We have our first customer for a robot hand: a rental firm that hires out small arms to labs and light packing shops, by the week. Their kit gets dropped into crates, driven into tables and run by people who never read anything. They want a right hand, human in size, with four fingers and a thumb that can face the fingers or swing out beside the palm. It works indoors and dry, in rooms up to 30 °C. They expect to take about 200 a year. Worn grip surfaces and a broken finger must be replaceable in their own workshop with hand tools.

It bolts to an ISO 9409-1-31.5-4-M5 tool flange: four M5 on a 31.5 mm circle, a 5 mm pin on the same circle, a 40 mm rim and a 20 mm centre bore. The arm's lead is a four-pole M8 with 24 V and RS485, and we may draw 48 W. From the arm's face to the middle fingertip it should be 245 mm, give or take 2, because their grasp programs assume that. Keep the palm under 90 mm wide, thumb aside, and the whole thing at 540 g. Each finger should press 10 N at its tip even when straight, and the thumb 15 N. A finger should shut fully in 1.2 s and the thumb make any full movement in 1.5 s, both unloaded. It should hold round things from 40 to 90 mm, do a grasp every 10 s all shift, and never drop its load when somebody hits the stop button and the power goes.

Build cost has to stay under 2,500 euros, tooling included over the first year. We do assembly, wiring and testing ourselves. Around us we have the usual suppliers: casting, sheet metal, plastic and rubber moulding, printing, CNC machining, extrusion, springs, forging, circuit boards and coating.

# The design

## What a straight finger and a cut supply ask

The length is fixed, so I divide it first. Knuckles 143 mm above the wrist's lower rim leave 102 mm for the middle finger: 45 mm to the second joint and about 57 mm beyond. The hard case is a straight finger pressing 10 N, with its contact 92.6 mm from the knuckle. Four fingers together bend the palm. The thumb presses 15 N, and I take the same load sideways, since it also pinches against the side of a finger.

The stop button cuts all current, so the grip must hold mechanically. Hired hands get driven into things, so every powered axis ends on a metal stop 2° past its working range.

## Six drives for eleven joints

A motor at every joint gives eleven drives. At about 38 g each they weigh 418 g and leave 122 g for everything else. Six weigh 228 g and save five motors, screws and sensors, which the cost limit needs. So each finger has one drive for two coupled joints, and the thumb has one for bending and one for swinging.

Drives below the wrist with cables to the fingers would lighten the hand, but a screw drive is up to 63 mm long between its pins. That length would come out of the 245 mm. The drives go in the palm and the thumb.

## Folding the drive

The swivel drive lies across the palm and reaches 59 mm from tail pin to rod eye. With its 30 mm motor in line it would need 89 mm, and a 90 mm palm with 1.6 mm walls has 87 mm inside. So the motor lies beside the screw, joined by spur gears of 30 and 36 teeth at 9.9 mm centres. All six drives share one case, housing, screw and pinion. The rods, gearheads and leads differ.

## A screw that keeps its grip

A low-friction screw would need a brake on every drive. A No. 6-32 thread has a lead angle of 4.8° against a friction angle of 7.9° (friction 0.12, MoS2 grease), so it locks itself.

The second joint turns about 1.1 times as fast as the knuckle at straight, so 10 N asks 10 × (92.6 + 1.1 × 48) = 1,454 N mm. On a lever of 8.2 mm that is 177 N of rod. At 0.4 A the motor gives 0.38 A × 7.1 N mm/A × 30 × 0.8 = 65 N mm at the screw, or 192 N.

With a 25:1 gearhead the rod runs at 14.1 mm/s and covers its 14 mm in 1.0 s. The 33:1 head would take 1.3 s and miss the brief, so it goes only into the thumb drives. There it gives 253 N, against estimated needs of 210 N for bending and 250 N for swinging.

An F3-8M thrust bearing takes the screw's push and an F4-9M its pull. The bronze rod is also the nut.

## Curling two joints from one rod

A bar runs from a fixed pin behind the knuckle to the palm side of the outer link. It crosses the inner link's centre line, so both joints curl the same way. With the finger straight and 10 N at its tip it carries 480 N mm / 3.7 mm = 130 N. It is 3.04 mm laser-cut 42CrMo4, slightly S-shaped, at about 45 MPa.

The links are milled 7075 with hard-anodised faces, on 2.5 mm hardened pins in bronze bushes. Their side profiles have inside radii of 1.7 mm or more, so a 3 mm cutter can run them. A tension spring in each finger pulls the outer link open and keeps the play on one side.

## A thumb that swings and bends

A fixed, facing thumb would save a drive but could not swing out beside the palm. This one swings 85° on a 4 mm upright shaft and bends 55° at its base, with its tip coupled by two bars. The bending drive sits inside the thumb.

The swivel drive and shaft share a C-shaped base of milled 7075. Its back is 6.5 × 8 mm: 253 N × 22 mm / 56 mm³ plus direct pull is about 105 MPa. Screws at both ends tie it to the palm frame and share that load.

## One frame under four fingers

Four fingers at 10 N put 40 N × 0.163 m = 6.5 N m on the palm frame where the thumb base crosses it. I mill it from one piece of 7075, with a 4.5 mm web behind that groove and ribs at the root of the finger plate. Bolted plates would put joints where the bending is greatest.

## Skins and pads at 200 a year

The white skin has ten different shapes. Ten injection moulds spread over 200 hands would eat the budget, so the shells are sintered PA12, painted. That also allows one-piece finger sleeves and hollow tips. The fifteen NBR pads are pressed in simple moulds, stand 0.6 mm proud of the skin and are held by peelable adhesive. Several cover the screws beneath, which keeps the outside clean.

## Bought parts and leads

Gearmotors, thrust bearings, dowels, clips, screws, thermistors and 17 mm stroke sensors are bought. One palm board carries six bridges limited to 0.6 A each.

Every drive has its own six-wire lead, soldered and tested on the bench, then plugged in. The thumb's lead passes close to the swivel axis, between a grommet and a clip on the bracket, so swinging hardly changes its length. The M8 socket sits in the back of the collar.

## Building it and swapping a finger

Drives are built and tested first, then pinned into complete fingers and the thumb module. These screw to the palm frame; board, wrist and shells follow. At the arm, a plate is bolted on first, and the hand slips over it and takes four radial screws.

To change a finger, the workshop removes the back shell (four screws) and palm shell (two), unplugs one lead and undoes two M2 screws. The new finger's end positions are then calibrated on its stops.

## Check against the brief

- Length, 243 to 247 mm: met, 244 mm to the shell from the arm's face, which enters the wrist by 1 mm, and under 1 mm more over the pad.
- Palm width, under 90 mm: met, 80.5 mm.
- Mass: missed. Fingers 96 g, drives 228, thumb 69, frame and bases 108, shells 56, wrist 40 and electronics 21 make about 618 g. The motors are bought and the frame has no stress to spare, so I must ask the rental firm whether its arms can carry at least 78 g more.
- Finger force, 10 N: to be tested. The drive has 192 N for 177 N, but if thread friction is 0.17 instead of 0.12 the tip gives only 8.6 N at rated current.
- Thumb force, 15 N: to be tested. Bending has margin; swinging has almost none.
- Speed: to be tested. By calculation a finger takes 1.0 s and the slowest thumb movement 1.14 s, but the motor's speed is still an estimate.
- 24 V and 48 W: to be tested. Five drives moving at 0.4 A already take 48 W, so the firmware must stagger them: no more than four may move a load at once, which takes 38 W, or three if one needs more than 0.4 A, which takes 43 W at the bridges' limit.
- Grip without power: missed so far. The screw's angles hold it at rest, but vibration may loosen it. A dropped load can hurt someone, so the loaded hand must be shaken without power; if a screw creeps, every drive needs a spring-closed brake, and palm and thumb a new layout to house it, which costs grams and euros.
- A grasp every 10 s at 30 °C: to be tested. I estimate a limit near 7 s with a 0.2 s squeeze. Thermistors on the motors guard it. Wear over 2,880 grasps in eight hours isn't worked out; an endurance run must cover nuts, brushes and sensors.
- Round objects, 40 to 90 mm: missed so far. A heavy smooth cylinder held palm down may twist out. The pads need a grippier rubber, chosen in pull and twist tests that also set the rated load; they may wear faster.
- Knocks and drops: missed so far. Between its stops a locked finger can't yield: 34 N at a straight tip (10 × 600 / 177) loads its thrust bearing to the 600 N it bears at rest, and an arm can push harder. Every drive needs a link that gives way above its working load, then crash and drop tests.
- Arm flange: met, with four holes and a 5 mm pin hole on a 31.5 mm circle, a 40 mm recess and a 20 mm bore.
- M8 lead: met for four poles, 24 V and RS485; I must still ask the rental firm for its pin order.
- Workshop repair: met for pads, which peel off, and whole fingers, freed by eight screws and one plug.
- 200 a year and 2,500 euros: not costed. Six drives instead of eleven, shared drive parts, printed shells and no load cells serve it. Quotes for 200 sets must settle it.

Other trade-offs are mine. The palm frame's fatigue life is missed: its stress is estimated at 164 MPa, over 7075's fatigue strength of about 160, and four loaded fingertips spring about 4 mm. A crack in the frame would drop the load, so it must be thickened where that stress lies until a fatigue sum for the anodised metal leaves a margin, which adds grams. The controller reads the stroke sensors. It must also keep thumb and fingers apart and limit the swivel's current when the thumb stands upright; those rules aren't in the model yet. Grip force is read from motor current, so not while the screw holds alone. The finger gaps are open to dust, so the endurance run must include it.

Brakes, yielding links, grippier pads and a thicker frame are not in the model below yet. The power-off grip, the knocks, the pads and the frame hold up its release, and so does the weight unless the rental firm accepts it.

design.py (build123d, millimetres) builds the pieces and their assembly, and ends with product, the parts list, where each made piece names the folder of its shop programs. Its other words: bodies: what moves as one, the first standing still; joins: how the copies of a body hold; joints: a tree, each at 0 in the pose drawn; loops: pins that close a linkage; couples: gears, screws, belts and cables; springs: their two ends; order: each copy with the way it comes from, and how far; show: about six seconds of the product at work; stands: false if it is held, hung or bolted down; mounted: what a wall, door or bench holds; yearly: how many are made in a year; spec: the ratings, loads, sizes and flows of such a product; drives: what moves each axis; tools: tool points with their payload; harnesses: wires and cables with their ends, holds and runs, cut to length. Part 1 of 3:

FILE: design.py
"""Dexterous right hand: five two-link digits, eleven joints and six screw actuators on a round wrist flange."""
import math
from bisect import bisect
from functools import cache
from itertools import accumulate

from build123d import *


CUT = Mode.SUBTRACT

# Fits
PRESS = 0.02  # a reamed hole is this much under the thin bronze bush or the flange dowel that it grips
RUN = 0.03  # a reamed hole is this much over the stock pin that turns in it
BOND = 0.02  # play for retaining compound
END_PLAY = 0.1
GAP = 0.15  # round printed pieces
LEAD_IN = 0.3
PITCHES = {1.6: 0.35, 2: 0.4, 2.5: 0.45, 3: 0.5}
PIN_D = 2.5  # finger pivots, and bar, crank and clevis pins
# A pivot pin slips, oiled, through the near end of its seat and through its running bore, and is pressed into the seat's far end.
# That end is masked for anodising and plug-gauged to P6, so an m6 dowel is 0.008 to 0.02 tight, and takes 150 N or more to push out.
# At the middle of this fit the thinnest eye has 330 MPa of hoop stress; a tighter fit would only yield it
PIN_SLIP, PIN_PRESS, PIN_GRIP = 0.02, 0.01, 4  # the near end is this much over, the far end this much under, for this length at most
DOWEL_OVER = 0.005  # the middle of m6
EYE_W = 3  # rod blades, tail eyes and finger bars
SLOT_W = EYE_W + 2 * END_PLAY
FORK_W = 8
OVERRUN = 2  # every axis meets a metal stop this many degrees past each end of its range
SWIVEL_SHAFT_D, SWIVEL_PLAY = 4, 0.02
E_CLIPS = {PIN_D: (1.5, 4, 0.4), SWIVEL_SHAFT_D: (3.2, 7, 0.6)}  # DIN 6799, by the pin: groove, outside, thickness
PIN_HEADS = {PIN_D: (3.5, 0.6), SWIVEL_SHAFT_D: (5.5, 0.8)}  # across, high

# Wrist. The arm plate is bolted to the robot first; the flange slips over it and takes four radial screws
FLANGE_D, FLANGE_H = 54, 8
SPIGOT_D, FLANGE_TOP, FLANGE_WINDOW = 50, 10, (25, 42)
ARM_PLATE_D, ARM_PLATE_H, ARM_PLATE_PLAY = 46, 7, 0.04
RECESS_D, RECESS_H, CENTRING_D, MOUNT_R = 40, 1, 20, 15.75  # ISO 9409-1-31.5-4-M5 tool flange
MOUNT_HOLE_D, MOUNT_HEAD, MOUNT_PIN_D = 5.5, (9, 3.7), 5  # its four low-head M5 screws (DIN 7984) and its dowel
SOCKET_Z, SOCKET_SEAT_Y, SOCKET_WALL, SOCKET_BOSS_D = 22, 25, 2.5, 15  # M8 socket (IEC 61076-2-104) in the back of the collar
SOCKET_D, SOCKET_FLATS, SOCKET_HEX_H, SOCKET_H, SOCKET_THREAD_L, SOCKET_NUT_H = 8, 10, 3, 5, 12, 2
SIDE_HOLE_Z, SIDE_HOLE_DEPTH, SIDE_HEAD_R = 4, 6.2, FLANGE_D / 2 - 0.15
FOOT_X, FOOT_Y = 17, 5
FOOT_SCREWS = [(sx * FOOT_X, sy * FOOT_Y) for sx in (-1, 1) for sy in (-1, 1)]
FOOT_DOWELS = [(-FOOT_X, 0), (FOOT_X, 0)]
FOOT_THREAD, FOOT_DOWEL_L = 6, 6

# Collar and palm skin. Rows: z, left, right, front, back, then fullness (2 is an ellipse) back left, front left, front right, back right
COLLAR_TOP, PALM_TOP, SEAM_Y = 39, 143.2, 3
WALL, PAD_SINK, PAD_PROUD = 1.6, 0.6, 0.6
WRIST_ROW = (COLLAR_TOP, -30.5, 31.5, -21.5, 22.5, 2.5, 2.7, 1.9, 2.4)
CREASE_ROW = (14, -28.3, 28.3, -28.3, 28.3, 2, 2, 2, 2)
CUFF_ROWS = ((FLANGE_H, -27.5, 27.5, -27.5, 27.5, 2, 2, 2, 2), (10, -28, 28, -28, 28, 2, 2, 2, 2), CREASE_ROW)
COLLAR_ROWS = (CREASE_ROW, (19, -26.7, 27.2, -26.2, 26.2, 2, 2, 2, 2),
               (26, -26, 27, -24, 24.4, 2.1, 2.1, 2, 2.1), (33, -27.2, 28.5, -22.2, 23, 2.3, 2.3, 1.95, 2.2), WRIST_ROW)
PALM_ROWS = (WRIST_ROW,
             (49, -35, 35, -23, 23.5, 3, 3.2, 2.1, 2.8),
             (60, -39, 37.5, -24.5, 24.5, 3.6, 3.7, 2.25, 3.2),
             (74, -41, 38.5, -25, 25.5, 4.2, 3.9, 2.2, 3.8),
             (85, -41, 39.5, -23, 26, 4.6, 3.7, 2.3, 4.5),
             (96, -40, 39.5, -17.5, 26.3, 5, 3.7, 3, 5),
             (108, -39.5, 39.5, -13, 26.3, 5, 4, 4.2, 5),
             (122, -39.5, 39.5, -11.5, 26.5, 5, 4.2, 4.6, 5),
             (131, -39.5, 39.5, -11, 26.8, 5, 4.2, 4.6, 5),
             (137, -39, 38.8, -8, 25.5, 4.6, 4.4, 4.6, 4),
             (141, -38, 38, -3.5, 19.5, 4.6, 4.6, 5, 3.8),
             (PALM_TOP, -36.5, 36.5, 1, 12.5, 5, 5, 5, 4))
PALM_CEILING, RIM_R = 134, 0.8
SEAM = ((SEAM_Y, 20), (SEAM_Y, 135, 9), (-8, 138.5), (-60, 138.5), (-60, 20))  # y, z
PALM_PAD = ((-30.5, 47, 13), (4.5, 53, 9), (8.5, 82, 30), (16, 96, 10), (34.5, 99.5, 10), (34, 127, 11), (-10, 127.5, 60), (-32.5, 123.5, 10), (-35, 103, 60), (-34.5, 72, 40))  # x, z, radius
WINDOW_X, WINDOW_Z, WINDOW_SILL = 16.5, (62.5, 82.5), (66, 17.2)  # the sill rises toward the heel: z there, x where it starts
FINGER_SLOT_W, CRANK_PIN_WAY = 13, (-7.6, 6.9)  # behind the knuckle the slot is wider, for the crank pin's clip and head
SCALLOP_W, SCALLOP_R = 17, 1.2  # the dished rim round each finger's slot
SCALLOP = ((-20, -11.5), (-6.6, -11.5, 1.5), (-4, -6, 8), (3, -2, 3), (7, 10), (-20, 10))  # y, z from the knuckle
SHELL_SCREWS = ((-26, 49, 0), (26, 49, 0), (-18.7, 134, -2), (19, 134, -2))  # x, z, y of the insert's face
SHELL_SCREW_L, SHELL_BOSS_D, INSERT_L = 16, 6, 3
PALM_SCREWS, PALM_RESTS = ((-17.1, 89), (19, 89)), ((-19, 110), (19, 110))  # bosses on the frame; the screws go in from behind

# Fingers. Own frame: origin on the knuckle axis, x along it, y to the back, z along the straight finger
KNUCKLE_Y = -2.5
FINGER_PITCH, KNUCKLE_Z, FINGER_RANGE = 19, 143, 90
FINGERS = {  # place across the palm, drop of the knuckle, fan, flexion as drawn, outer link
    "index": (1.5, 0, 0, 83, 56),
    "middle": (0.5, 0, 0, 1, 60),
    "ring": (-0.5, 0.5, 1, 2, 56),
    "little": (-1.5, 0.5, 3, 10, 47),
}
INNER_L, INNER_ANGLE = 45, 82
CRANK_R, CRANK_ANGLE = 10, -35  # the lever is long with the finger straight, where the tip asks the most; in the fist its eye stands out behind the cover
COUPLING_R, ANCHOR_ANGLE, HORN_ANGLE = 5, 37, 140
FINGER_TAIL = (8, -55)
BUSH_D, FINGER_BAR_T = 4, 3.04
FRAME_W, FRAME_FRONT, WEB_T, WEB_Z = 12, -2.7, 3, (5.2, 27)
CRANK_EYE_R = 2.4
CHEEK_HOLES, CHEEK_HOLE_D = [(5.2, z) for z in (16, 23, 30)], 4.5
SPINE_T, SPINE_W, BASE_FOOT, BASE_SLOT_Z = 3.5, 12, -58.5, -3.5
STOP_NOSE_Y, CHIN_R, ROD_WAY_Y, ROD_WAY_W, ROD_WAY_Z, TAIL_EAR_Y = 9, 6.5, 2.4, 8.8, (-20, -5), 4.5
SPRING_LUG_R, SPRING_LUG_ANGLE, SPRING_LUG_W, SPRING_HOLE_D = 5.4, -64, 1, 1
SPRING_PIN, SPRING_PIN_D, SPRING_PIN_HOLE = (8.8, 3), 1.5, 1.55
SPRING_D, SPRING_WIRE, SPRING_COILS, SPRING_FREE_L = 3, 0.5, 59, 34  # 0.69 N/mm on 2.7 N of initial tension
KEYHOLE_R, KEYHOLE_Y = 1.8, 11.4  # the spring's notch in the cover's end wall
BASE_SCREW_Z = (-31, -46)
COVER_SCREW = (-4.25, 20)  # y, z, under the pad
COVER_ROWS = ((-1, 17, -5, 15, 4, 3.2), (16, 17, -5, 15.2, 4, 3.2), (32, 16.6, -5, 15, 4, 3), (50, 16, -4.5, 14, 4, 2.8))  # z, width, front, back, fullness front and back
INNER_PAD_Z, INNER_PAD_Y = (11.5, 29.5), -3.4
CORE_HUB_R, TANG_FRONT, TANG_TOP, CORE_SLOT_Z = 3.2, -1.8, 19.5, 6.6
TIP_SCREW = (-5.5, 16)  # y, z, under the pad
TIP_L = 60  # the rows are those of the middle finger, and shrink along z for the others
TIP_ROWS = ((0, 15.4, -6.5, 8.2, 3.2, 2.8), (7, 15.2, -6.8, 7.6, 3.2, 2.8), (13, 13.6, -6.3, 6.4, 3, 2.6), (22, 12.6, -6.3, 5.2, 2.8, 2.5), (34, 11.8, -6.6, 3.6, 2.5, 2.4),
            (42, 12.8, -11, 0.6, 2.4, 2.3), (50, 12.2, -14, -3.8, 2.3, 2.3), (57.5, 10.6, -15.6, -8, 2.2, 2.2))
TIP_DOME = 8
MIDDLE_PAD_Z, TIP_PAD_Z, NAIL_Z = (12, 30), 37, 40

# Screw actuator. Own frame: origin on the tail pin, x along it, y toward the motor, z along the screw
MODULE, PINION_TEETH, WHEEL_TEETH, BACKLASH = 0.3, 30, 36, 0.03
CENTRES = MODULE * (PINION_TEETH + WHEEL_TEETH) / 2
CASE_W, CASE_MOTOR_R, CASE_Z, CASE_FLOOR, TAIL_R = 14, 6.2, (3.3, 12.8), 7.8, 2.5
WHEEL_ROOM_D, PINION_ROOM_D, PILOT_H = 12.4, 10.2, 1
THRUST_BORE, THRUST_D, THRUST_W, THRUST_RING_T = 3, 8, 3.5, 1  # F3-8M thrust ball bearing under the wheel, for the push
PULL_BORE, PULL_D, PULL_W = 4, 9, 4  # F4-9M over it, for the pull; each bears about 600 N at rest
SHIM_T, SCREW_PLAY = 0.2, 0.02  # the shim is picked from the measured stack to leave this end play
GEAR_Z, GEAR_W = 8.1, 2.4
THRUST_Z = GEAR_Z - THRUST_W
SHIM_Z, PULL_TOP, SCREW_BUSH_L = THRUST_Z - SHIM_T, GEAR_Z + GEAR_W + PULL_W + SCREW_PLAY, 1.2  # bush and journal stay clear of a rod that pulls its joint onto the stop
CASE_SCREWS, CASE_SCREW_Z = ((-5.4, 5.6), (5.6, -5.4)), 7  # on opposite sides of the lead screw, whose pull they share
CASE_EAR_R, CASE_BOSS_D = 1.6, 11
SCREW_D, SCREW_LEAD, NUT_CORE_D, THREAD_Z = 3.505, 0.794, 2.7, (17.5, 36)  # No. 6-32 UNC, the steepest stock thread of its size
GUIDE_TOP, GUIDE_W, GUIDE_BACK = 40, 8, 3.75
SENSOR_Z, SENSOR_W, SENSOR_T, SENSOR_SINK = 18.5, 5.6, 1.6, 0.6
ROD_D, ROD_PLAY, ROD_BODY_L, ROD_BORE_L, ROD_THREAD_L, ROD_EYE_R = 6, 0.04, 24, 22.5, 21, 2.2
ROD_L, BLADE_H = 30.5, 2.7  # the thumb's two rods
FINGER_ROD_L, ROD_HEAD_D, ROD_HEAD_Z, ROD_BOW = 32.5, 8.4, 26, 3.6
WIPER_Z, WIPER_L, WIPER_PLAY, WIPER_SLOT_W, WIPER_FLAT = 6, 2.4, 0.02, 2.6, 2.6
MOTOR_D, MOTOR_Z, MOTOR_L, MOTOR_TAB_Z = 12, 15.2, 30, 25.5
MOTOR_SHAFT_D, MOTOR_FLAT, MOTOR_PILOT, MOTOR_SCREW_X, MOTOR_THREAD_L = 3, 1, (4, 0.7), (-4.5, 4.5), 2.4  # the usual face of a 12 mm gearhead: D shaft, two M1.6
THERMISTOR_ANGLE, THERMISTOR_Z, THERMISTOR_L, THERMISTOR_W, THERMISTOR_T = 215, 20.5, 4, 2, 1  # on the can, over the winding

# Thumb. The bracket's frame: origin under the swivel axis, x along its arm. The links' frames lie as a finger's
SWIVEL_AT, SWIVEL_POSE, SWIVEL_RANGE = (26, -9), 10, 85
SWIVEL_CRANK_R, SWIVEL_CRANK_ANGLE, SWIVEL_Z = 9, -49, 68.5
SWIVEL_TAIL = (-27.5, -14.5)
SWIVEL_STOP_X, HEEL_R, HEEL_LEVER = (6.8, 8.5, 9.8), 1.5, 6  # the stop on the thumb base: its inner face, the end of its tip, its root
BRACKET_W, NECK_W, NECK_L, NECK_TOP, BRACKET_TOP = 14, 7, 9.5, 77.9, 80.5
BRACKET_BOTTOM = SWIVEL_Z - FORK_W / 2
CABLE_LEDGE_Z, CLIP_SCREW, CLIP_BACK, LEAD_D = 75, (15, 78.7), 1.5, 1.95
SWIVEL_BUSH_D, SWIVEL_FLANGE_D, SWIVEL_FLANGE_T = 5.5, 6.5, 1.55
LUG_R, LUG_T = 5.2, 3
YOKE_Z = (BRACKET_BOTTOM - SWIVEL_FLANGE_T - END_PLAY / 2, NECK_TOP + SWIVEL_FLANGE_T + END_PLAY / 2)
THUMB_PIVOT, THUMB_LEAN, THUMB_RANGE = (24, 72), 25, (-32, 23)
THUMB_JOINT, THUMB_TAIL = (8, 66), (9.5, 54)
THUMB_CRANK_R, THUMB_CRANK_ANGLE = 12, 2
THUMB_COUPLING_R, THUMB_ANCHOR_ANGLE, THUMB_HORN_ANGLE = 6.5, -10, 175
THUMB_PIVOT_D, THUMB_BUSH_D, THUMB_BUSH_FLANGE_D = 3, 4.5, 6
THUMB_BAR_T, THUMB_BAR_X, CHEEK_X, CROSSBAR_Z = 1.52, 8.05, (9.1, 11.3), (58, 61.5)
CROSSBAR_R, THUMB_BAR_BOW = 3, 1  # the bars bow round the crossbar and its radii when the thumb is wide open
HEEL_BAR_Y, HEEL_BAR_Z, HEEL_BAR_R, HEEL_BEVEL = (4.5, 9), (-11, -8), 2.5, (2.5, 5)  # ties the cheeks under the bracket; its bevels follow the shells
THUMB_PIN_L, THUMB_BAR_PIN_L, THUMB_HUB_R = 22, 18, 3.6
THUMB_TANG_Y, THUMB_TANG_TOP = (-4, 1), 23
THUMB_ROWS = ((-20, 23, -10, 18, 2.3, 2.3), (0, 28.5, -11, 20.5, 2.4, 2.4), (22, 28, -12.5, 21.5, 2.5, 2.5), (45, 28, -10, 21, 2.4, 2.7),
              (62, 27.5, -8, 20, 2.4, 2.7), (78, 26.5, -6.5, 19, 2.3, 2.5))
THUMB_HEEL = 17
THUMB_RIM = ((-20, 62), (-5.5, 64, 1.5), (-4.5, 73, 4), (3, 73.5, 6), (12, 69, 15), (30, 72), (30, 95), (-20, 95))
THUMB_PAD = ((30, -9), (9, -11.5, 8), (1, -1, 20), (-3.5, 21, 10), (-20, 36), (-20, 56), (-5, 61.5, 6), (1.5, 65, 5), (13, 55, 15), (30, 51))
THUMB_SCREWS, THUMB_SCREW_X = ((5, 26), (6.5, 42)), 13.3  # under the pad
THUMB_TIP_ROWS = ((-3, 17, -9, 7.5, 2.5, 2.3), (4, 19, -12, 8.8, 2.5, 2.3), (14, 19.5, -14.2, 7, 2.5, 2.3), (20, 19, -14.6, 5.2, 2.4, 2.3),
                  (27, 17.5, -14.6, 3.6, 2.3, 2.3), (37, 15, -12, 2, 2.2, 2.2), (45, 13, -9, 1, 2.1, 2.1))
THUMB_TIP_DOME, THUMB_TIP_FLAT = 7, 8.1
THUMB_TIP_PAD = ((-25, 14), (-7.5, 14.5, 5), (-6, 30, 30), (-6.3, 40, 10), (-3.5, 49), (-25, 50))
THUMB_NAIL = ((8, 16), (4.3, 19.6, 2), (2.6, 28, 30), (1.2, 40), (8, 40))
THUMB_TIP_SCREW = (-9, 20)

# Palm frame and main board
FRAME_X, FRAME_BACK, FRAME_FOOT_Y, FOOT_W, POST_W, FOOT_TOP, POST_Y = 20.5, 12, -8.5, 7, 4, 19, -1
WALL_Y, WALL_Z, BEAM_Y, GROOVE_Y = 4.5, 61.5, 2, 8.5
GROOVE_Z = [SWIVEL_Z + side * (FORK_W + END_PLAY) / 2 for side in (-1, 1)]
WALL_BACK, WALL_FOOT, ARCH_R = 13, 53.5, 9  # the wall is thicker behind the thumb base's groove, and arches into the posts
STEP_R = 0.76  # in the groove and the steps on the palm side, which a grip puts in tension
BEAM_CHAMFER, CHAMFER_REACH = 0.7, 1  # the thumb base clears the groove's radii; its chamfers run out in the yoke
CHAMFER_Z = [SWIVEL_Z + side * (FORK_W / 2 + CHAMFER_REACH - BEAM_CHAMFER) for side in (-1, 1)]
SHELF_Z, SHELF_REBATE = (79.5, 83), 3
PLATE_X, PLATE_Z, PLATE_BACK = 31, (86, 116), -5.2
RIB_BACK, RIB_TOP = -3.2, 93  # ribs between the fingers' seats stiffen the plate's root
PLATE_SLOTS = ((-17.5, 3.6, 96, 107), (0.4, 4.2, 94, 111), (19, 5, 94, 105))  # x, width, z from and to; each leaves 0.8 of metal beside the fingers' seats
SEAT_Y = KNUCKLE_Y - SPINE_T
TIE_Y, TIE_Z = 9, (31, 34.5)
LEAD_SLOT_Z, LEAD_SLOT, GROMMET_LIP, GROMMET_BARB, GROMMET_RISE = 76.2, (9, 5.4), 0.6, 0.6, 0.75  # a plug passes the slot
LEAD_SLOT_X = {"thumb": 13.5, "swivel": -5}
TAB_X, TAB_R, TAB_THREAD = 27.5, 4.5, 5.5  # the thumb base is screwed to two tabs of the frame, behind its tail arm and its yoke
THUMB_BASE_SCREWS = (-TAB_X, TAB_X)
BOARD_Y, BOARD_T, BOARD_Z, BOARD_THREAD = 13.5, 1.2, (28, 68), 5.5
BOARD_SCREWS = [(x, z) for z in (56, 45) for x in (-18.5, 18.5)]  # all above the collar
LEAD_SOCKETS = {name: 10 * (k - 2.5) for k, name in enumerate(("little", "ring", "swivel", "middle", "thumb", "index"))}  # x along the board's top edge
BOARD_EDGE = ((14, BOARD_Z[0], 2), (21.5, 42, 4), (21.5, 51, 2), (30, 59, 2), (30, BOARD_Z[1], 0.5))  # its right half: x, z, radius


# Linkage points are complex numbers, y + iz in a link's frame (x + iy for the swivel)

def polar(radius, angle):
    return radius * complex(math.cos(math.radians(angle)), math.sin(math.radians(angle)))


def heading(point):
    return math.degrees(math.atan2(point.imag, point.real))


def pair(point):
    return point.real, point.imag


JOINT = polar(INNER_L, INNER_ANGLE)
CRANK = polar(CRANK_R, CRANK_ANGLE)
ANCHOR = polar(COUPLING_R, ANCHOR_ANGLE)
HORN = polar(COUPLING_R, HORN_ANGLE)
BAR_L = abs(JOINT + HORN - ANCHOR)
SPRING_LUG = polar(SPRING_LUG_R, SPRING_LUG_ANGLE)
SPINE_TOP = polar(CRANK_R, CRANK_ANGLE - OVERRUN).imag - CRANK_EYE_R
SWIVEL_CRANK = polar(SWIVEL_CRANK_R, SWIVEL_CRANK_ANGLE)
SWIVEL_STOP_Y = (complex(SWIVEL_STOP_X[1], NECK_W / 2) * polar(1, OVERRUN)).imag
HEEL = complex(SWIVEL_STOP_X[0] - HEEL_R, HEEL_LEVER) * polar(1, SWIVEL_RANGE + OVERRUN)
THUMB_CRANK = polar(THUMB_CRANK_R, THUMB_CRANK_ANGLE)
THUMB_ANCHOR = polar(THUMB_COUPLING_R, THUMB_ANCHOR_ANGLE)
THUMB_HORN = polar(THUMB_COUPLING_R, THUMB_HORN_ANGLE - THUMB_LEAN)
THUMB_BAR = complex(*THUMB_JOINT) + polar(THUMB_COUPLING_R, THUMB_HORN_ANGLE) - THUMB_ANCHOR
BRACKET_CRANK, BRACKET_ANCHOR = (complex(*THUMB_PIVOT) + p * polar(1, -THUMB_LEAN) for p in (THUMB_CRANK, THUMB_ANCHOR))


def horn_at(flexion):
    """Where the bar holds the outer link's horn at this angle of the knuckle."""
    joint = JOINT * polar(1, flexion)
    span = ANCHOR - joint
    opening = math.degrees(math.acos((COUPLING_R ** 2 + abs(span) ** 2 - BAR_L ** 2) / (2 * COUPLING_R * abs(span))))
    return joint + polar(COUPLING_R, heading(span) - opening)


def curl(flexion):
    """The angle of a finger's second joint."""
    return heading((horn_at(flexion) / polar(1, flexion) - JOINT) / HORN)


def knuckle_place(finger):
    across, drop, fan = FINGERS[finger][:3]
    return Pos(across * FINGER_PITCH, KNUCKLE_Y, KNUCKLE_Z - drop) * Rot(0, -fan, 0)


# Sketches and features

def outline(*corners):
    """A polygon through (u, v) or (u, v, corner radius)."""
    with BuildSketch() as sketch:
        with BuildLine():
            Polyline([c[:2] for c in corners], close=True)
        make_face()
        for u, v, radius in (c for c in corners if len(c) == 3):
            fillet(sketch.vertices().sort_by_distance((u, v, 0))[0], radius)
    return sketch.sketch


def oblong(u0, u1, v0, v1, radius=0):
    return outline(*[(u, v, radius) if radius else (u, v) for u, v in ((u0, v0), (u1, v0), (u1, v1), (u0, v1))])


def hexagon(across_flats):
    return outline(*[pair(polar(across_flats / math.sqrt(3), 60 * k)) for k in range(6)])


def both_sides(half):
    """The corners of an outline that is symmetric about u = 0."""
    return [*half, *((-c[0], *c[1:]) for c in reversed(half))]


def belt(*wheels):
    """Tangents and arcs anticlockwise round circles (u, v, radius); a negative radius is a hollow."""
    runs = []
    for (u0, v0, r0), (u1, v1, r1) in zip(wheels, wheels[1:] + wheels[:1]):
        span = complex(u1 - u0, v1 - v0)
        way = heading(span) - math.degrees(math.asin((r1 - r0) / abs(span)))
        runs.append((complex(u0, v0) + polar(r0, way - 90), complex(u1, v1) + polar(r1, way - 90), way))
    with BuildSketch() as sketch:
        with BuildLine():
            for (start, end, way), following in zip(runs, runs[1:] + runs[:1]):
                Line(pair(start), pair(end))
                if abs(following[0] - end) > 1e-6:
                    TangentArc(pair(end), pair(following[0]), tangent=pair(polar(1, way)))
        make_face()
    return sketch.sketch


def along_x(sketch, x0, x1, mode=Mode.ADD):
    """Extrudes a sketch drawn in y, z."""
    extrude(Plane.YZ.offset(x0) * sketch, x1 - x0, dir=(1, 0, 0), mode=mode)


def across(sketch, width, mode=Mode.ADD):
    along_x(sketch, -width / 2, width / 2, mode)


def along_y(sketch, y0, y1, mode=Mode.ADD):
    """Extrudes a sketch drawn in x, z."""
    extrude(Plane.XZ.offset(-y0) * sketch, y1 - y0, dir=(0, 1, 0), mode=mode)


def along_z(sketch, z0, z1, mode=Mode.ADD):
    extrude(Plane.XY.offset(z0) * sketch, z1 - z0, dir=(0, 0, 1), mode=mode)


def turned(*profile, mode=Mode.ADD):
    """Revolves (radius, z) corners about z."""
    revolve(Plane.XZ * outline(*profile), Axis.Z, mode=mode)


X, Y, Z = Vector(1, 0, 0), Vector(0, 1, 0), Vector(0, 0, 1)


def hole(at, way, d, depth, mouth=0.0, point=False, mode=CUT):
    """A bore from a face, with a 45 degree mouth and a drill's point if wanted."""
    rim = [(d / 2 + mouth, 0), (d / 2, mouth)] if mouth else [(d / 2, 0)]
    section = outline((0, 0), *rim, (d / 2, depth), (0, depth + 0.3 * d * point))
    revolve(Plane(at, z_dir=way).location * (Plane.XZ * section), Axis(at, way), mode=mode)


def boss(at, way, d, height):
    hole(at, way, d, height, mode=Mode.ADD)


def cross_hole(y, z, d):
    hole((-20, y, z), X, d, 40)


def pin_seat(at, way, d, width):
    """The seat of a pivot pin, from the face at which it goes in."""
    hole(at, way, d - PIN_PRESS, width)
    hole(at, way, d + PIN_SLIP, width - PIN_GRIP)


def countersunk(at, way, size, depth, above=0.0):
    """Seat and clearance hole of an ISO 10642 screw whose head lies at this point."""
    head, clear = 2.24 * size, size + 0.2
    hole(at, way, clear, depth, mouth=(head - clear) / 2)
    if above:
        hole(at, -way, head + 0.2, above)


def gear_outline(teeth):
    """Involute teeth of 20 degrees, the first one on +x."""
    pitch_r = MODULE * teeth / 2
    base_r, root_r, tip_r = pitch_r * math.cos(math.radians(20)), pitch_r - 1.25 * MODULE, pitch_r + MODULE

    def unrolled(r):
        pressure = math.acos(min(base_r / r, 1))
        return math.degrees(math.tan(pressure) - pressure)

    half = 90 / teeth - math.degrees(BACKLASH / 2 / pitch_r) + unrolled(pitch_r)
    flank = [(r, half - unrolled(r)) for r in (root_r, pitch_r, tip_r)]
    with BuildSketch() as sketch:
        with BuildLine():
            for k in range(teeth):
                rise, fall = ([pair(polar(r, k * 360 / teeth + side * a)) for r, a in flank] for side in (-1, 1))
                ThreePointArc(*rise)
                Line(rise[2], fall[2])
                ThreePointArc(*fall[::-1])
                Line(fall[0], pair(polar(root_r, (k + 1) * 360 / teeth - flank[0][1])))
        make_face()
    return sketch.sketch


# Sculpted skins

def row_at(rows, z):
    """The sizes at z, on smooth curves that never overshoot the rows."""
    k = min(max(bisect([r[0] for r in rows], z) - 1, 0), len(rows) - 2)
    step = rows[k + 1][0] - rows[k][0]
    t, sizes = (z - rows[k][0]) / step, []
    for i in range(1, len(rows[0])):
        rates = [(b[i] - a[i]) / (b[0] - a[0]) for a, b in zip(rows, rows[1:])]
        slopes = [rates[0], *(2 * p * q / (p + q) if p * q > 0 else 0 for p, q in zip(rates, rates[1:])), rates[-1]]
        sizes.append((1 + 2 * t) * (1 - t) ** 2 * rows[k][i] + t * t * (3 - 2 * t) * rows[k + 1][i] + step * t * (1 - t) * ((1 - t) * slopes[k] - t * slopes[k + 1]))
    return sizes


def evenly(items, count, distance):
    """count + 1 tuples at equal steps along a fine run of tuples."""
    run = [0, *accumulate(distance(a, b) for a, b in zip(items, items[1:]))]
    picked = []
    for s in (run[-1] * k / count for k in range(count + 1)):
        i = min(bisect(run, s), len(run) - 1)
        t = (s - run[i - 1]) / (run[i] - run[i - 1])
        picked.append(tuple(a + (b - a) * t for a, b in zip(items[i - 1], items[i])))
    return picked


def ring(z, left, right, front, back, *fullness, widest=None):
    """A closed section of four superelliptic quarters."""
    x, y = (left + right) / 2, (front + back) / 2 if widest is None else widest
    points = []
    for quarter, n in enumerate(fullness):
        fine = []
        for k in range(91):
            c, s = pair(polar(1, 90 + 90 * quarter + k))
            r = (abs(c) ** n + abs(s) ** n) ** (-1 / n)
            fine.append((x + r * c * (right - x), y + r * s * (back - y if s > 0 else y - front), z))
        points += evenly(fine, 5 if widest is None else 9, math.dist)[:-1]
    return Face(Wire([Edge.make_spline([Vector(p) for p in points], periodic=True, parameters=list(range(len(points) + 1)))]))


@cache
def skin(rows, inset=0.0, heel=0, dome=0, span=None, widest=None):
    """The loft through the rows, or the one that lies inset under it; heel and dome round its lower and upper end over that depth."""
    if len(rows[0]) == 6:
        rows = [(z, -w / 2, w / 2, front, back, m, n, n, m) for z, w, front, back, n, m in rows]
    low, high = span or (rows[0][0] + inset * bool(heel), rows[-1][0] - inset * bool(dome))
    fine = []
    for k in range(201):
        z = low + (high - low) * (1 - math.cos(math.pi * k / 200)) / 2
        sizes, ahead = row_at(rows, z), row_at(rows, z + 0.01)
        edges = [sizes[i] + (-1) ** i * inset * math.hypot(1, (ahead[i] - sizes[i]) / 0.01) for i in range(4)]
        into = max(1 - (z - low) / (heel - inset) if heel else 0, 1 - (high - z) / (dome - inset) if dome else 0, 0)
        shrink = math.sqrt(max(1 - into ** 2, 0))
        middles = [(edges[0] + edges[1]) / 2] * 2 + [(edges[2] + edges[3]) / 2] * 2
        if shrink > 0.1:
            fine.append((z, *(m + (e - m) * shrink for e, m in zip(edges, middles)), *sizes[4:]))
    stations = evenly(fine, 2 * len(rows) + 12 * bool(heel or dome), lambda a, b: math.hypot(b[0] - a[0], max(abs(p - q) for p, q in zip(a[1:5], b[1:5]))))
    with BuildPart() as body:
        loft([ring(*s, widest=widest) for s in stations])
    return body.part


def soften(body, radius, z0=-math.inf, z1=math.inf):
    """Rounds the edges, between two heights, in which cut faces meet the skin."""
    outside = body.faces().sort_by(SortBy.AREA)[-1]
    cut_edges = [edge for face in body.faces() if face.geom_type != outside.geom_type for edge in face.edges()]
    fillet([edge for edge in outside.edges() if z0 < edge.center().Z < z1 and any(map(edge.is_same, cut_edges))], radius)


def side_zone(corners):
    """The region of a pad that is outlined from the side."""
    with BuildPart() as zone:
        across(outline(*corners), 40)
    return zone.part


def recess(zone, layer):
    """All that lies in a zone above a pad's bed; layer(inset) gives the limb's skin."""
    with BuildPart() as room:
        add(zone)
        add(layer(PAD_SINK), mode=CUT)
    return room.part


def pad(zone, layer):
    with BuildPart() as part:
        add(layer(-PAD_PROUD))
        add(zone, mode=Mode.INTERSECT)
        add(layer(PAD_SINK), mode=CUT)
    return part.part


def palm_skin(inset=0.0, span=None):
    return skin(PALM_ROWS, inset, span=span or ((COLLAR_TOP - 1, PALM_CEILING) if inset else None), widest=SEAM_Y)


def cover_skin(inset=0.0):
    return skin(COVER_ROWS, inset)


def tip_skin(length):
    rows = tuple((z * length / TIP_L, *sizes) for z, *sizes in TIP_ROWS)
    return lambda inset=0.0, span=None: skin(rows, inset, dome=TIP_DOME, span=span)


def thumb_skin(inset=0.0):
    return skin(THUMB_ROWS, inset, heel=THUMB_HEEL)


def thumb_tip_skin(inset=0.0, span=None):
    return skin(THUMB_TIP_ROWS, inset, dome=THUMB_TIP_DOME, span=span)


def palm_pad_zone():
    with BuildPart() as zone:
        along_y(outline(*PALM_PAD), -35, 0)
    return zone.part


def band_zone(z0, z1, y0, y1):
    return side_zone(((-20, z0 - 0.3), (y0, z0, 4), (y1, z1, 4), (-20, z1 + 0.3)))


def inner_pad_zone():
    return band_zone(*INNER_PAD_Z, INNER_PAD_Y, INNER_PAD_Y)


def middle_pad_zone(length):
    return band_zone(*(z * length / TIP_L for z in MIDDLE_PAD_Z), -4.2, -4.4)


def tip_pad_zone(length):
    k = length / TIP_L
    return side_zone(((-25, (TIP_PAD_Z - 3) * k), (-5.6, (TIP_PAD_Z + 1.5) * k, 4), (-10.4, 52 * k, 20), (-13, 61 * k), (-25, 62 * k)))


# Shells and pads

@cache
def make_collar():
    lip_out, lip_in = (ring(0, *(size + (-1) ** i * inset for i, size in enumerate(WRIST_ROW[1:5])), *WRIST_ROW[5:], widest=SEAM_Y) for inset in (WALL + 0.5, WALL + 1.7))
    with BuildPart() as collar:
        add([skin(CUFF_ROWS), skin(COLLAR_ROWS)])
        add(skin(COLLAR_ROWS, WALL, span=(CREASE_ROW[0], COLLAR_TOP - 1.5)), mode=CUT)
        along_z(lip_out, COLLAR_TOP, COLLAR_TOP + 2)  # lip inside the shells
        along_z(lip_in, COLLAR_TOP - 2, COLLAR_TOP + 3, CUT)
        hole((0, 0, FLANGE_H), Z, SPIGOT_D + 2 * GAP, 4, mouth=0.5)
        hole((0, 0, FLANGE_TOP + 0.5), Z, SPIGOT_D + 2, 4)
        boss((0, SOCKET_SEAT_Y + SOCKET_WALL, SOCKET_Z), -Y, SOCKET_BOSS_D, SOCKET_WALL + SOCKET_HEX_H + 1)
        along_y(Pos(0, SOCKET_Z) * hexagon(SOCKET_FLATS + 2 * GAP), 0, SOCKET_SEAT_Y, CUT)  # keeps the socket from turning
        hole((0, SOCKET_SEAT_Y, SOCKET_Z), Y, SOCKET_D + 2 * GAP, SOCKET_WALL)
    return collar.part


@cache
def palm_housing():
    """Both palm shells before they are parted at the seam."""
    with BuildPart() as room:
        add(palm_skin(WALL))
        across(outline((12.7, PALM_CEILING - 1), (21.5, PALM_CEILING - 1), (21.5, 137), (16.5, 140), (12.7, 140)), 56)  # hollow behind the knuckles
        across(outline((-12, PALM_CEILING - 6.5), (-8, PALM_CEILING - 4), (SEAT_Y - 0.3, PALM_CEILING), (-12, PALM_CEILING)), 80, CUT)  # keeps the wall under the scallops
        for x, z, _ in SHELL_SCREWS:
            hole((x, -40, z), Y, SHELL_BOSS_D, 80)
        for x, z in PALM_SCREWS + PALM_RESTS:
            hole((x, FRAME_FOOT_Y, z), -Y, SHELL_BOSS_D, 20)
    with BuildPart() as slot:
        along_y(oblong(-FINGER_SLOT_W / 2, FINGER_SLOT_W / 2, -10.5, 10, 2), -20, CRANK_R + 3.6)
    with BuildPart() as relief:
        along_x(oblong(5, CRANK_R + 2.6, SPINE_TOP, 10, 2), *CRANK_PIN_WAY)
        across(oblong(-20, 20, 0.4, 10), FINGER_PITCH + 1)
    with BuildPart() as scallop:
        across(outline(*SCALLOP), SCALLOP_W)
        fillet([edge for side in scallop.faces().filter_by(Axis.X) for edge in side.edges() if edge.center().Y > -19 and edge.center().Z < 9], SCALLOP_R)
    with BuildPart() as housing:
        add(palm_skin())
        for finger in FINGERS:
            add(knuckle_place(finger) * scallop.part, mode=CUT)
            add(knuckle_place(finger) * slot.part, mode=CUT)
        low, high = WINDOW_Z
        along_y(outline((WINDOW_X, WINDOW_SILL[0], 1.5), (WINDOW_SILL[1], low, 2), (32, low, 3), (35.5, low - 2.5, 3), (60, low - 2.5), (60, high), (WINDOW_X, high, 2)), -40, SEAM_Y, CUT)
        soften(housing, RIM_R, low - 5, high + 5)
        add(room.part, mode=CUT)
        add([knuckle_place(finger) * relief.part for finger in FINGERS], mode=CUT)
    return housing.part


@cache
def make_palm_shell():
    with BuildPart() as shell:
        add(palm_housing())
        across(outline(*SEAM), 100, Mode.INTERSECT)
        add(recess(palm_pad_zone(), palm_skin), mode=CUT)
        inside = PALM_ROWS[6][2] - WALL
        for side in (-1, 1):  # tongues that line up the back shell
            tongue = ((0.6, -3), (0.6, -0.3), (-GAP, -0.3), (-GAP, 1.5), (-0.6, 2), (-1.3, 2), (-1.3, -3))
            along_z(outline(*[(side * (inside + x), SEAM_Y + y) for x, y in tongue]), 109, 127)
        for x, z, y in SHELL_SCREWS:
            hole((x, SEAM_Y + 1, z), -Y, 3, SEAM_Y + 1 - y + INSERT_L + 1)
        for x, z in PALM_SCREWS:
            hole((x, FRAME_FOOT_Y, z), -Y, 3, INSERT_L + 1)
    return shell.part


@cache
def make_back_shell():
    with BuildPart() as groove:  # the shell slides on past the knuckle and crank pins
        along_x(oblong(-20, CRANK_R, SPINE_TOP, 10), *CRANK_PIN_WAY)
    with BuildPart() as shell:
        add(palm_housing())
        across(outline(*SEAM), 100, CUT)
        add([knuckle_place(finger) * groove.part for finger in FINGERS], mode=CUT)
        for x, z, y in SHELL_SCREWS:
            hole((x, y, z), Y, 2.4, 30)
            hole((x, y - INSERT_L + SHELL_SCREW_L, z), Y, 4.3, 20)
    return shell.part


@cache
def make_palm_pad():
    return pad(palm_pad_zone(), palm_skin)


@cache
def make_finger_cover():
    y, z = pair(JOINT)
    half, front = FRAME_W / 2 + GAP, FRAME_FRONT
    with BuildPart() as cover:
        add(cover_skin())
        across(belt((-7, 10, 0), (-4.5, 7.5, -2.5), (4, 4, 3), (12, 5, 4), (16, z + 1, 0), (y, z, 4.2), (-0.9, 34, -3), (-7, 31, 0)), 30, Mode.INTERSECT)
        soften(cover, 0.9)
        along_z(outline((-half, front), (half, front), (half, 13, 3.5), (-half, 13, 3.5)), -2, z - 1, CUT)
        along_z(oblong(-half, half, front, CRANK.real + CRANK_EYE_R + GAP), z - 1, z + 6, CUT)
        along_z(belt((0, y, KEYHOLE_R), (0, KEYHOLE_Y, KEYHOLE_R)), z - 8, z + 6, CUT)
        add(recess(inner_pad_zone(), cover_skin), mode=CUT)
        countersunk((0, *COVER_SCREW), Y, 2, 3, above=2)
    return cover.part


@cache
def make_inner_pad():
    return pad(inner_pad_zone(), cover_skin)


def fingertip(length):
    layer, k = tip_skin(length), length / TIP_L
    with BuildPart() as tip:
        add(layer())
        across(outline((-12, 7), (1, 5, 12), (12, 0.8), (12, -2), (-12, -2)), 30, CUT)
        soften(tip, 0.7, z1=TANG_TOP)
        across(outline((3.2, (NAIL_Z - 1.5) * k), (0.4, (NAIL_Z + 0.5) * k, 1.5), (-4.3, 50 * k, 30), (-8.6, 56 * k), (4, 56 * k)), 30, CUT)  # nail
        front, back = TANG_FRONT, CORE_HUB_R + GAP
        across(outline((front - 2.6, 0), (back, 0), (back, TANG_TOP + 0.5), (front, TANG_TOP + 0.5), (front, 8), (front - 2.6, 5.7)), FORK_W + 2 * GAP, CUT)
        add(layer(2.2, (TANG_TOP, TIP_ROWS[-1][0] * k - 3)), mode=CUT)
        add(recess(middle_pad_zone(length), layer), mode=CUT)
        add(recess(tip_pad_zone(length), layer), mode=CUT)
        countersunk((0, *TIP_SCREW), Y, 2, 5, above=2)
    return tip.part


LONG, MEDIUM, SHORT = (FINGERS[finger][4] for finger in ("middle", "ring", "little"))


@cache
def make_long_tip():
    return fingertip(LONG)


@cache
def make_medium_tip():
    return fingertip(MEDIUM)


@cache
def make_short_tip():
    return fingertip(SHORT)


@cache
def make_long_middle_pad():
    return pad(middle_pad_zone(LONG), tip_skin(LONG))


@cache
def make_medium_middle_pad():
    return pad(middle_pad_zone(MEDIUM), tip_skin(MEDIUM))


@cache
def make_short_middle_pad():
    return pad(middle_pad_zone(SHORT), tip_skin(SHORT))


@cache
def make_long_tip_pad():
    return pad(tip_pad_zone(LONG), tip_skin(LONG))


@cache
def make_medium_tip_pad():
    return pad(tip_pad_zone(MEDIUM), tip_skin(MEDIUM))


@cache
def make_short_tip_pad():
    return pad(tip_pad_zone(SHORT), tip_skin(SHORT))


@cache
def make_thumb_front_shell():
    with BuildPart() as room:
        add(thumb_skin(WALL))
        for y, z in THUMB_SCREWS:
            hole((CHEEK_X[1], y, z), X, 7, 10)
    with BuildPart() as shell:
        add(thumb_skin())
        across(outline(*THUMB_RIM), 40, CUT)
        soften(shell, 1, z0=0)
        add(room.part, mode=CUT)
        along_x(belt((0, 0, THUMB_HUB_R + 0.3), (1, 10, THUMB_HUB_R + 0.3)), 0, CHEEK_X[1] + GAP, CUT)  # room for the frame's hub
        along_x(oblong(-30, 40, -30, 100), -30, 0.05, CUT)
        along_y(oblong(-THUMB_TIP_FLAT - 0.4, THUMB_TIP_FLAT + 0.4, 62.5, 90, 1), -20, 3, CUT)  # the tip folds into this notch
        across(outline((-25, 11.5), (0, 11.5), (4, -4), (5.5, -30), (-25, -30)), BRACKET_W + 3.4, CUT)  # mouth for the bracket
        add(recess(side_zone(THUMB_PAD), thumb_skin), mode=CUT)
        for y, z in THUMB_SCREWS:
            countersunk((THUMB_SCREW_X, y, z), -X, 2, 4, above=2)
    return shell.part


@cache
def make_thumb_rear_shell():
    with BuildPart() as shell:
        mirror(make_thumb_front_shell(), Plane.YZ)
    return shell.part


@cache
def make_thumb_pad():
    return pad(side_zone(THUMB_PAD), thumb_skin)


@cache
def make_thumb_tip():
    front, back = THUMB_TANG_Y[0], THUMB_TANG_Y[1] + GAP
    with BuildPart() as tip:
        add(thumb_tip_skin())
        across(outline((-20, 11.5), (-7, 8, 4), (-3.4, 7.5, 2), (-2, THUMB_HUB_R, 1), (4.6, THUMB_HUB_R, 2), (4.6, -5), (-20, -5)), 30, CUT)
        across(outline((-20, 11.5), (-7, 8, 4), (4.6, 6.5, 3), (4.6, -5), (-20, -5)), BRACKET_W + 2 * GAP, CUT)
        across(outline(*THUMB_NAIL), 30, CUT)
        for x0, x1 in ((THUMB_TIP_FLAT, 20), (-20, -THUMB_TIP_FLAT)):  # flats that pass the rim
            along_x(outline((-20, 13.2), (-2, 13, 5), (3.6, 9.5, 1), (4.2, -5), (-20, -5)), x0, x1, CUT)
        across(outline((front - 2, 6), (back + 1, 6), (back, 8), (back, THUMB_TANG_TOP + 0.5), (front, THUMB_TANG_TOP + 0.5), (front, 9)), BRACKET_W + 2 * GAP, CUT)
        add(thumb_tip_skin(2.2, (THUMB_TANG_TOP + 0.2, THUMB_TIP_ROWS[-1][0] - 3)), mode=CUT)
        add(recess(side_zone(THUMB_TIP_PAD), thumb_tip_skin), mode=CUT)
        countersunk((0, *THUMB_TIP_SCREW), Y, 2, 11, above=6)
    return tip.part


@cache
def make_thumb_tip_pad():
    return pad(side_zone(THUMB_TIP_PAD), thumb_tip_skin)


# Wrist and palm frame

def tapped(at, way, size, depth):
    """A blind metric thread with its deeper core hole."""
    pitch = PITCHES[size]
    hole(at, way, size - pitch, depth + 3 * pitch, point=True)
    hole(at, way, size, depth)


SIDE_WAYS = (X, Y, -X, -Y)
MOUNT_HOLES = [pair(polar(MOUNT_R, 45 + 90 * k)) for k in range(4)]


@cache
def make_flange():
    r, spigot_r, cup_r, (width, length) = FLANGE_D / 2, SPIGOT_D / 2, ARM_PLATE_D / 2, FLANGE_WINDOW
    with BuildPart() as flange:
        turned((cup_r + LEAD_IN, 0), (r - 0.5, 0), (r, 0.5), (r, FLANGE_H), (spigot_r, FLANGE_H), (spigot_r, FLANGE_TOP - 0.5), (spigot_r - 0.5, FLANGE_TOP),
               (0, FLANGE_TOP), (0, ARM_PLATE_H), (cup_r, ARM_PLATE_H), (cup_r, LEAD_IN))
        with BuildSketch():
            SlotOverall(length, width, rotation=90)
        extrude(amount=FLANGE_TOP, mode=CUT)
        for x, y in FOOT_SCREWS:
            countersunk((x, y, ARM_PLATE_H), Z, 3, FLANGE_TOP - ARM_PLATE_H)
        for x, y in FOOT_DOWELS:
            hole((x, y, 0), Z, PIN_D - PRESS, FLANGE_TOP)
        for out in SIDE_WAYS:
            countersunk(SIDE_HEAD_R * out + SIDE_HOLE_Z * Z, -out, 2.5, 5, above=1)
    return flange.part


@cache
def make_arm_plate():
    r, recess_r, bore_r = (ARM_PLATE_D - ARM_PLATE_PLAY) / 2, RECESS_D / 2, CENTRING_D / 2
    with BuildPart() as plate:
        turned((recess_r + LEAD_IN, 0), (r, 0), (r, ARM_PLATE_H - 0.5), (r - 0.5, ARM_PLATE_H), (bore_r, ARM_PLATE_H), (bore_r, RECESS_H), (recess_r, RECESS_H), (recess_r, LEAD_IN))
        for x, y in MOUNT_HOLES:
            hole((x, y, 0), Z, MOUNT_HOLE_D, ARM_PLATE_H)
            hole((x, y, ARM_PLATE_H), -Z, *MOUNT_HEAD)
        hole((0, MOUNT_R, 0), Z, MOUNT_PIN_D, ARM_PLATE_H)
        for out in SIDE_WAYS:
            tapped(r * out + SIDE_HOLE_Z * Z, -out, 2.5, SIDE_HOLE_DEPTH)
    return plate.part


def base_screw_points():
    """x and z of the screws that hold the finger bases."""
    return [(p.X, p.Z) for p in ((knuckle_place(finger) * Pos(0, 0, z)).position for finger in FINGERS for z in BASE_SCREW_Z)]


PALM_SCREW_HOLE = 2.6  # lets the shells be set down onto the collar


def lead_slot(more=0.0, longer=0.0):
    length, width = LEAD_SLOT
    return belt(*[(side * ((length - width) / 2 + longer), 0, width / 2 + more) for side in (-1, 1)])

@cache
def make_palm_frame():
    foot_x, post_x = FRAME_X - FOOT_W, FRAME_X - POST_W
    tab = both_sides([(TAB_R + 5, post_x), (TAB_R + 5, FRAME_X), (TAB_R + 1.5, FRAME_X, 3.3), (TAB_R, TAB_X + TAB_R, 4)])
    with BuildPart() as seat:
        across(oblong(-SPINE_T, 0, SHELF_Z[1] - KNUCKLE_Z + 1, -20), SPINE_W + END_PLAY)
        fillet(seat.edges().filter_by(Axis.Y).group_by(Axis.Z)[0], 1.7)
    with BuildPart() as frame:
        along_y(outline(*both_sides([(FRAME_X, SHELF_Z[0]), (FRAME_X, PLATE_Z[0], 3.3), (PLATE_X, PLATE_Z[0], 2), (PLATE_X, PLATE_Z[1], 2)])), FRAME_FOOT_Y, RIB_BACK)
        along_y(oblong(-PLATE_X, PLATE_X, RIB_TOP, PLATE_Z[1]), PLATE_BACK, RIB_BACK, CUT)
        along_y(oblong(-FRAME_X, FRAME_X, *SHELF_Z), FRAME_FOOT_Y, FRAME_BACK)
        along_y(oblong(-FRAME_X, FRAME_X, FOOT_TOP + 6, SHELF_Z[0]), WALL_Y, FRAME_BACK)
        along_y(oblong(-FRAME_X, FRAME_X, WALL_FOOT, LEAD_SLOT_Z), FRAME_BACK, WALL_BACK)
        along_y(oblong(-post_x, post_x, 0, WALL_Z, ARCH_R), WALL_Y, TIE_Y, CUT)
        along_y(outline(*both_sides([(post_x, TIE_Z[1], 3.3), (post_x, WALL_Z, ARCH_R)])), WALL_Y, WALL_BACK, CUT)
        along_y(oblong(-post_x, post_x, 0, TIE_Z[0], 3.3), WALL_Y, FRAME_BACK, CUT)
        for s in (-1, 1):
            along_y(outline((s * foot_x, FLANGE_TOP), (s * FRAME_X, FLANGE_TOP), (s * FRAME_X, WALL_Z), (s * post_x, WALL_Z), (s * post_x, FOOT_TOP + 3, 3.3), (s * foot_x, FOOT_TOP)), POST_Y, FRAME_BACK)
            along_y(oblong(s * foot_x, s * FRAME_X, FLANGE_TOP, FOOT_TOP), FRAME_FOOT_Y, POST_Y)
            along_y(outline(*[(s * x, SWIVEL_Z + z, *radius) for z, x, *radius in tab]), GROOVE_Y, FRAME_BACK)
        across(oblong(-FRAME_FOOT_Y, 20, 0, FOOT_TOP + 6), 60, CUT)
        across(oblong(FRAME_BACK - SHELF_REBATE, FRAME_BACK, SHELF_Z[1] - SHELF_REBATE, SHELF_Z[1]), 60, CUT)
        across(oblong(0, GROOVE_Y, *GROOVE_Z, STEP_R), 60, CUT)  # seat of the thumb base
        for y, z in ((POST_Y, FOOT_TOP), (WALL_Y, WALL_Z), (WALL_Y, SHELF_Z[0])):
            fillet(frame.edges().filter_by(Axis.X).filter_by(lambda edge: math.dist((edge.center().Y, edge.center().Z), (y, z)) < 0.01 and edge.is_interior), STEP_R)
        add([knuckle_place(finger) * seat.part for finger in FINGERS], mode=CUT)
        for x, width, low, high in PLATE_SLOTS:
            r = width / 2
            along_y(belt((x, low + r, r), (x, high - r, r)), FRAME_FOOT_Y, PLATE_BACK, CUT)
        for x in LEAD_SLOT_X.values():
            along_y(Pos(x, LEAD_SLOT_Z) * lead_slot(), WALL_Y - STEP_R, FRAME_BACK, CUT)
            along_y(Pos(x, LEAD_SLOT_Z) * lead_slot(GROMMET_LIP + 2 * GAP), FRAME_BACK, WALL_BACK, CUT)
        for x, z in BOARD_SCREWS:
            boss((x, FRAME_BACK, z), Y, POST_W - 0.2, BOARD_Y - FRAME_BACK)
            tapped((x, BOARD_Y, z), -Y, 2, BOARD_THREAD)
        for x, z in base_screw_points():
            countersunk((x, FRAME_FOOT_Y, z), Y, 2, 4)
        for x, z in PALM_SCREWS:
            hole((x, FRAME_FOOT_Y, z), Y, PALM_SCREW_HOLE, RIB_BACK - FRAME_FOOT_Y)
        for x in THUMB_BASE_SCREWS:
            countersunk((x, FRAME_BACK, SWIVEL_Z), -Y, 3, 4)
        for x, y in FOOT_SCREWS:
            tapped((x, y, FLANGE_TOP), Z, 3, FOOT_THREAD)
        for x, y in FOOT_DOWELS:
            hole((x, y, FLANGE_TOP), Z, PIN_D + RUN, FOOT_DOWEL_L - 2)
            hole((x, y, FLANGE_TOP), Z, PIN_D - 0.1, FOOT_DOWEL_L - 1, point=True)
    return frame.part


@cache
def make_grommet():
    barb_y, nose_y, back, end = WALL_Y - 0.3, WALL_Y - 2, FRAME_BACK + 0.9, LEAD_SLOT[0] / 2
    with BuildPart() as grommet:
        along_y(lead_slot(-GAP, GAP + GROMMET_BARB), nose_y, barb_y)
        along_z(outline(*both_sides([(end - 0.3, nose_y), (end + GROMMET_BARB + 0.1, barb_y)])), -4, 4, Mode.INTERSECT)  # 30 degree lead-in
        along_y(lead_slot(-GAP), barb_y, FRAME_BACK)
        along_y(lead_slot(GROMMET_LIP), FRAME_BACK, back)
        for side in (-1, 1):  # each barb springs on an arm of its own
            along_y(oblong(side * (end - 2), side * (end - 1.2), -4, 4), nose_y, FRAME_BACK - 0.3, CUT)
        for y, inward in ((nose_y, Y), (back, -Y)):
            hole((0, y, GROMMET_RISE), inward, LEAD_D + 0.1, 6, mouth=0.2)
        along_y(outline((-0.6, -4), (0.6, -4), (0.3, GROMMET_RISE), (-0.3, GROMMET_RISE)), nose_y, back, CUT)  # takes the wires one by one
    return grommet.part


@cache
def make_main_board():
    with BuildPart() as board:
        along_z(outline(*both_sides(BOARD_EDGE)), 0, BOARD_T)
        for x, z in BOARD_SCREWS:
            hole((x, z, 0), Z, 2.2, BOARD_T)
    return board.part


# Finger linkage

@cache
def make_finger_base():
    """Past straight the crank's eyes land on its two noses; past the fist the frame's web lands on its chin."""
    y, z = FINGER_TAIL
    lip, chin = (pair(complex(FRAME_FRONT + offset, along) * polar(1, FINGER_RANGE + OVERRUN)) for offset, along in ((1.7, WEB_Z[0]), (-0.8, CHIN_R)))
    with BuildPart() as base:
        across(belt((1 - SPINE_T, BASE_FOOT + 4, 1), (1, BASE_FOOT + 1, 1), (y, BASE_FOOT + 2.6, 2.6), (y, z, 2.6), (1.7, z + 4.2, -1.7), (3, -17, -3), (STOP_NOSE_Y, SPINE_TOP - 1, 1),
                    (ROD_WAY_Y + 1.7, SPINE_TOP + 1.7, -1.7), (ROD_WAY_Y + 1.7, -3.2, -1.7), (*pair(ANCHOR), 2.3), (0, 0, SPINE_T), (*lip, -1.7), (*chin, 0.8), (-SPINE_T - 3, -9, -3)), SPINE_W)
        for x0, x1 in ((FORK_W / 2, SPINE_W), (-SPINE_W, -FORK_W / 2)):
            along_x(oblong(-10, 15, SPINE_TOP, 10), x0, x1, CUT)
            along_x(oblong(TAIL_EAR_Y, 15, BASE_FOOT - 1, z + 4), x0, x1, CUT)
        across(oblong(-10, 10, BASE_SLOT_Z, 10), SLOT_W, CUT)
        across(oblong(ROD_WAY_Y, 15, *ROD_WAY_Z), ROD_WAY_W, CUT)
        across(oblong(y - TAIL_R - 0.5, 15, BASE_FOOT - 1, z + 4), SLOT_W, CUT)
        cross_hole(0, 0, BUSH_D - PRESS)
        pin_seat((FORK_W / 2, *pair(ANCHOR)), -X, PIN_D, FORK_W)
        cross_hole(y, z, PIN_D)
        for screw_z in BASE_SCREW_Z:
            hole((0, -SPINE_T, screw_z), Y, 2, SPINE_T)
    return base.part


ACCESS, ACCESS_D = ANCHOR * polar(1, -FINGERS["index"][3]), 2.9  # lines up with the bar's anchor pin in the folded finger


@cache
def make_finger_frame():
    with BuildPart() as frame:
        across(belt((0, 0, -FRAME_FRONT), (*pair(ACCESS), 2.6), (*pair(CRANK), CRANK_EYE_R), (*SPRING_PIN, 1.6), (*pair(JOINT), 3), (-1.7, 36.5, -5), (FRAME_FRONT + 2, WEB_Z[1], 2)), FRAME_W)
        web_back = FRAME_FRONT + WEB_T
        across(outline((-5, -15), (15, -15), (15, 55), (-5, 55), (-5, WEB_Z[1]), (web_back, WEB_Z[1]), (web_back, WEB_Z[0]), (-5, WEB_Z[0])), FORK_W + 2 * END_PLAY, CUT)
        for point in (0, JOINT):
            pin_seat((FRAME_W / 2, *pair(point)), -X, PIN_D, FRAME_W)
        for point, d in ((CRANK, PIN_D), (ACCESS, ACCESS_D), (complex(*SPRING_PIN), SPRING_PIN_HOLE)):
            cross_hole(*pair(point), d)
        for y, z in CHEEK_HOLES:
            cross_hole(y, z, CHEEK_HOLE_D)
        hole((0, FRAME_FRONT, COVER_SCREW[1]), Y, 2, WEB_T)
    return frame.part


@cache
def make_tip_core():
    roots = [pair(polar(CORE_HUB_R + 1.75, SPRING_LUG_ANGLE + side * 34)) for side in (-1, 1)]
    with BuildPart() as core:
        across(belt((0, 0, CORE_HUB_R), (CORE_HUB_R - 1, TANG_TOP - 1, 1), (TANG_FRONT + 1, TANG_TOP - 1, 1), (TANG_FRONT - 1.7, 7.2, -1.7), (*pair(HORN), 2.2)), FORK_W)
        across(belt((0, 0, CORE_HUB_R), (*roots[0], -1.7), (*pair(SPRING_LUG), 1.15), (*roots[1], -1.7)), SPRING_LUG_W)
        along_y(oblong(-SLOT_W / 2, SLOT_W / 2, -10, CORE_SLOT_Z, 1.25), -10, 0, CUT)
        cross_hole(*pair(SPRING_LUG), SPRING_HOLE_D)
        cross_hole(0, 0, BUSH_D - PRESS)
        pin_seat((FORK_W / 2, *pair(HORN)), -X, PIN_D, FORK_W)
        hole((0, TANG_FRONT, TIP_SCREW[1]), Y, 2, 6)
    return core.part


@cache
def make_finger_bar():
    with BuildPart() as bar:
        across(belt((0, 0, 2.1), (-9.7, 8, 12), (12.7, BAR_L - 9, -12), (0, BAR_L, 2.1), (9.8, BAR_L - 8, 12), (-12.5, 9, -12)), FINGER_BAR_T)
        for z in (0, BAR_L):
            cross_hole(0, z, PIN_D + RUN)
    return bar.part


EAR_T = (FORK_W - SLOT_W) / 2  # the bushes are drawn at the size to which they are reamed again after pressing


@cache
def make_finger_bush():
    bore_r, r = (PIN_D + RUN) / 2, BUSH_D / 2
    with BuildPart() as bush:
        turned((bore_r, 0), (r, 0), (r, EAR_T - 0.2), (r - 0.2, EAR_T), (bore_r, EAR_T))
    return bush.part


def clip_groove(d, grip):
    """Where a headed pin's groove starts and ends, and the pin's length."""
    return grip + 0.05, grip + 0.15 + E_CLIPS[d][2], grip + 0.9 + E_CLIPS[d][2]


def headed_pin(d, play, grip):
    r, groove_r, (head_d, head_h), (z0, z1, length) = (d - play) / 2, E_CLIPS[d][0] / 2, PIN_HEADS[d], clip_groove(d, grip)
    with BuildPart() as pin:
        turned((0, -head_h), (head_d / 2, -head_h), (head_d / 2, 0), (r, 0), (r, z0), (groove_r, z0), (groove_r, z1), (r, z1), (r, length - 0.2), (r - 0.2, length), (0, length))
    return pin.part


@cache
def make_clevis_pin():
    return headed_pin(PIN_D, RUN, FORK_W)


@cache
def make_crank_pin():
    return headed_pin(PIN_D, RUN, FRAME_W)


@cache
def make_knuckle_pin():
    """Ground to full size: the far cheek keeps it from turning, and its head and clip keep it in."""
    return headed_pin(PIN_D, 0, FRAME_W)


def spring_hook(flexion):
    """The hole in the outer link's lug, in the inner link's frame."""
    return JOINT + SPRING_LUG * polar(1, curl(flexion))


def spring_length(finger):
    return round(abs(spring_hook(FINGERS[finger][3]) - complex(*SPRING_PIN)), 1)
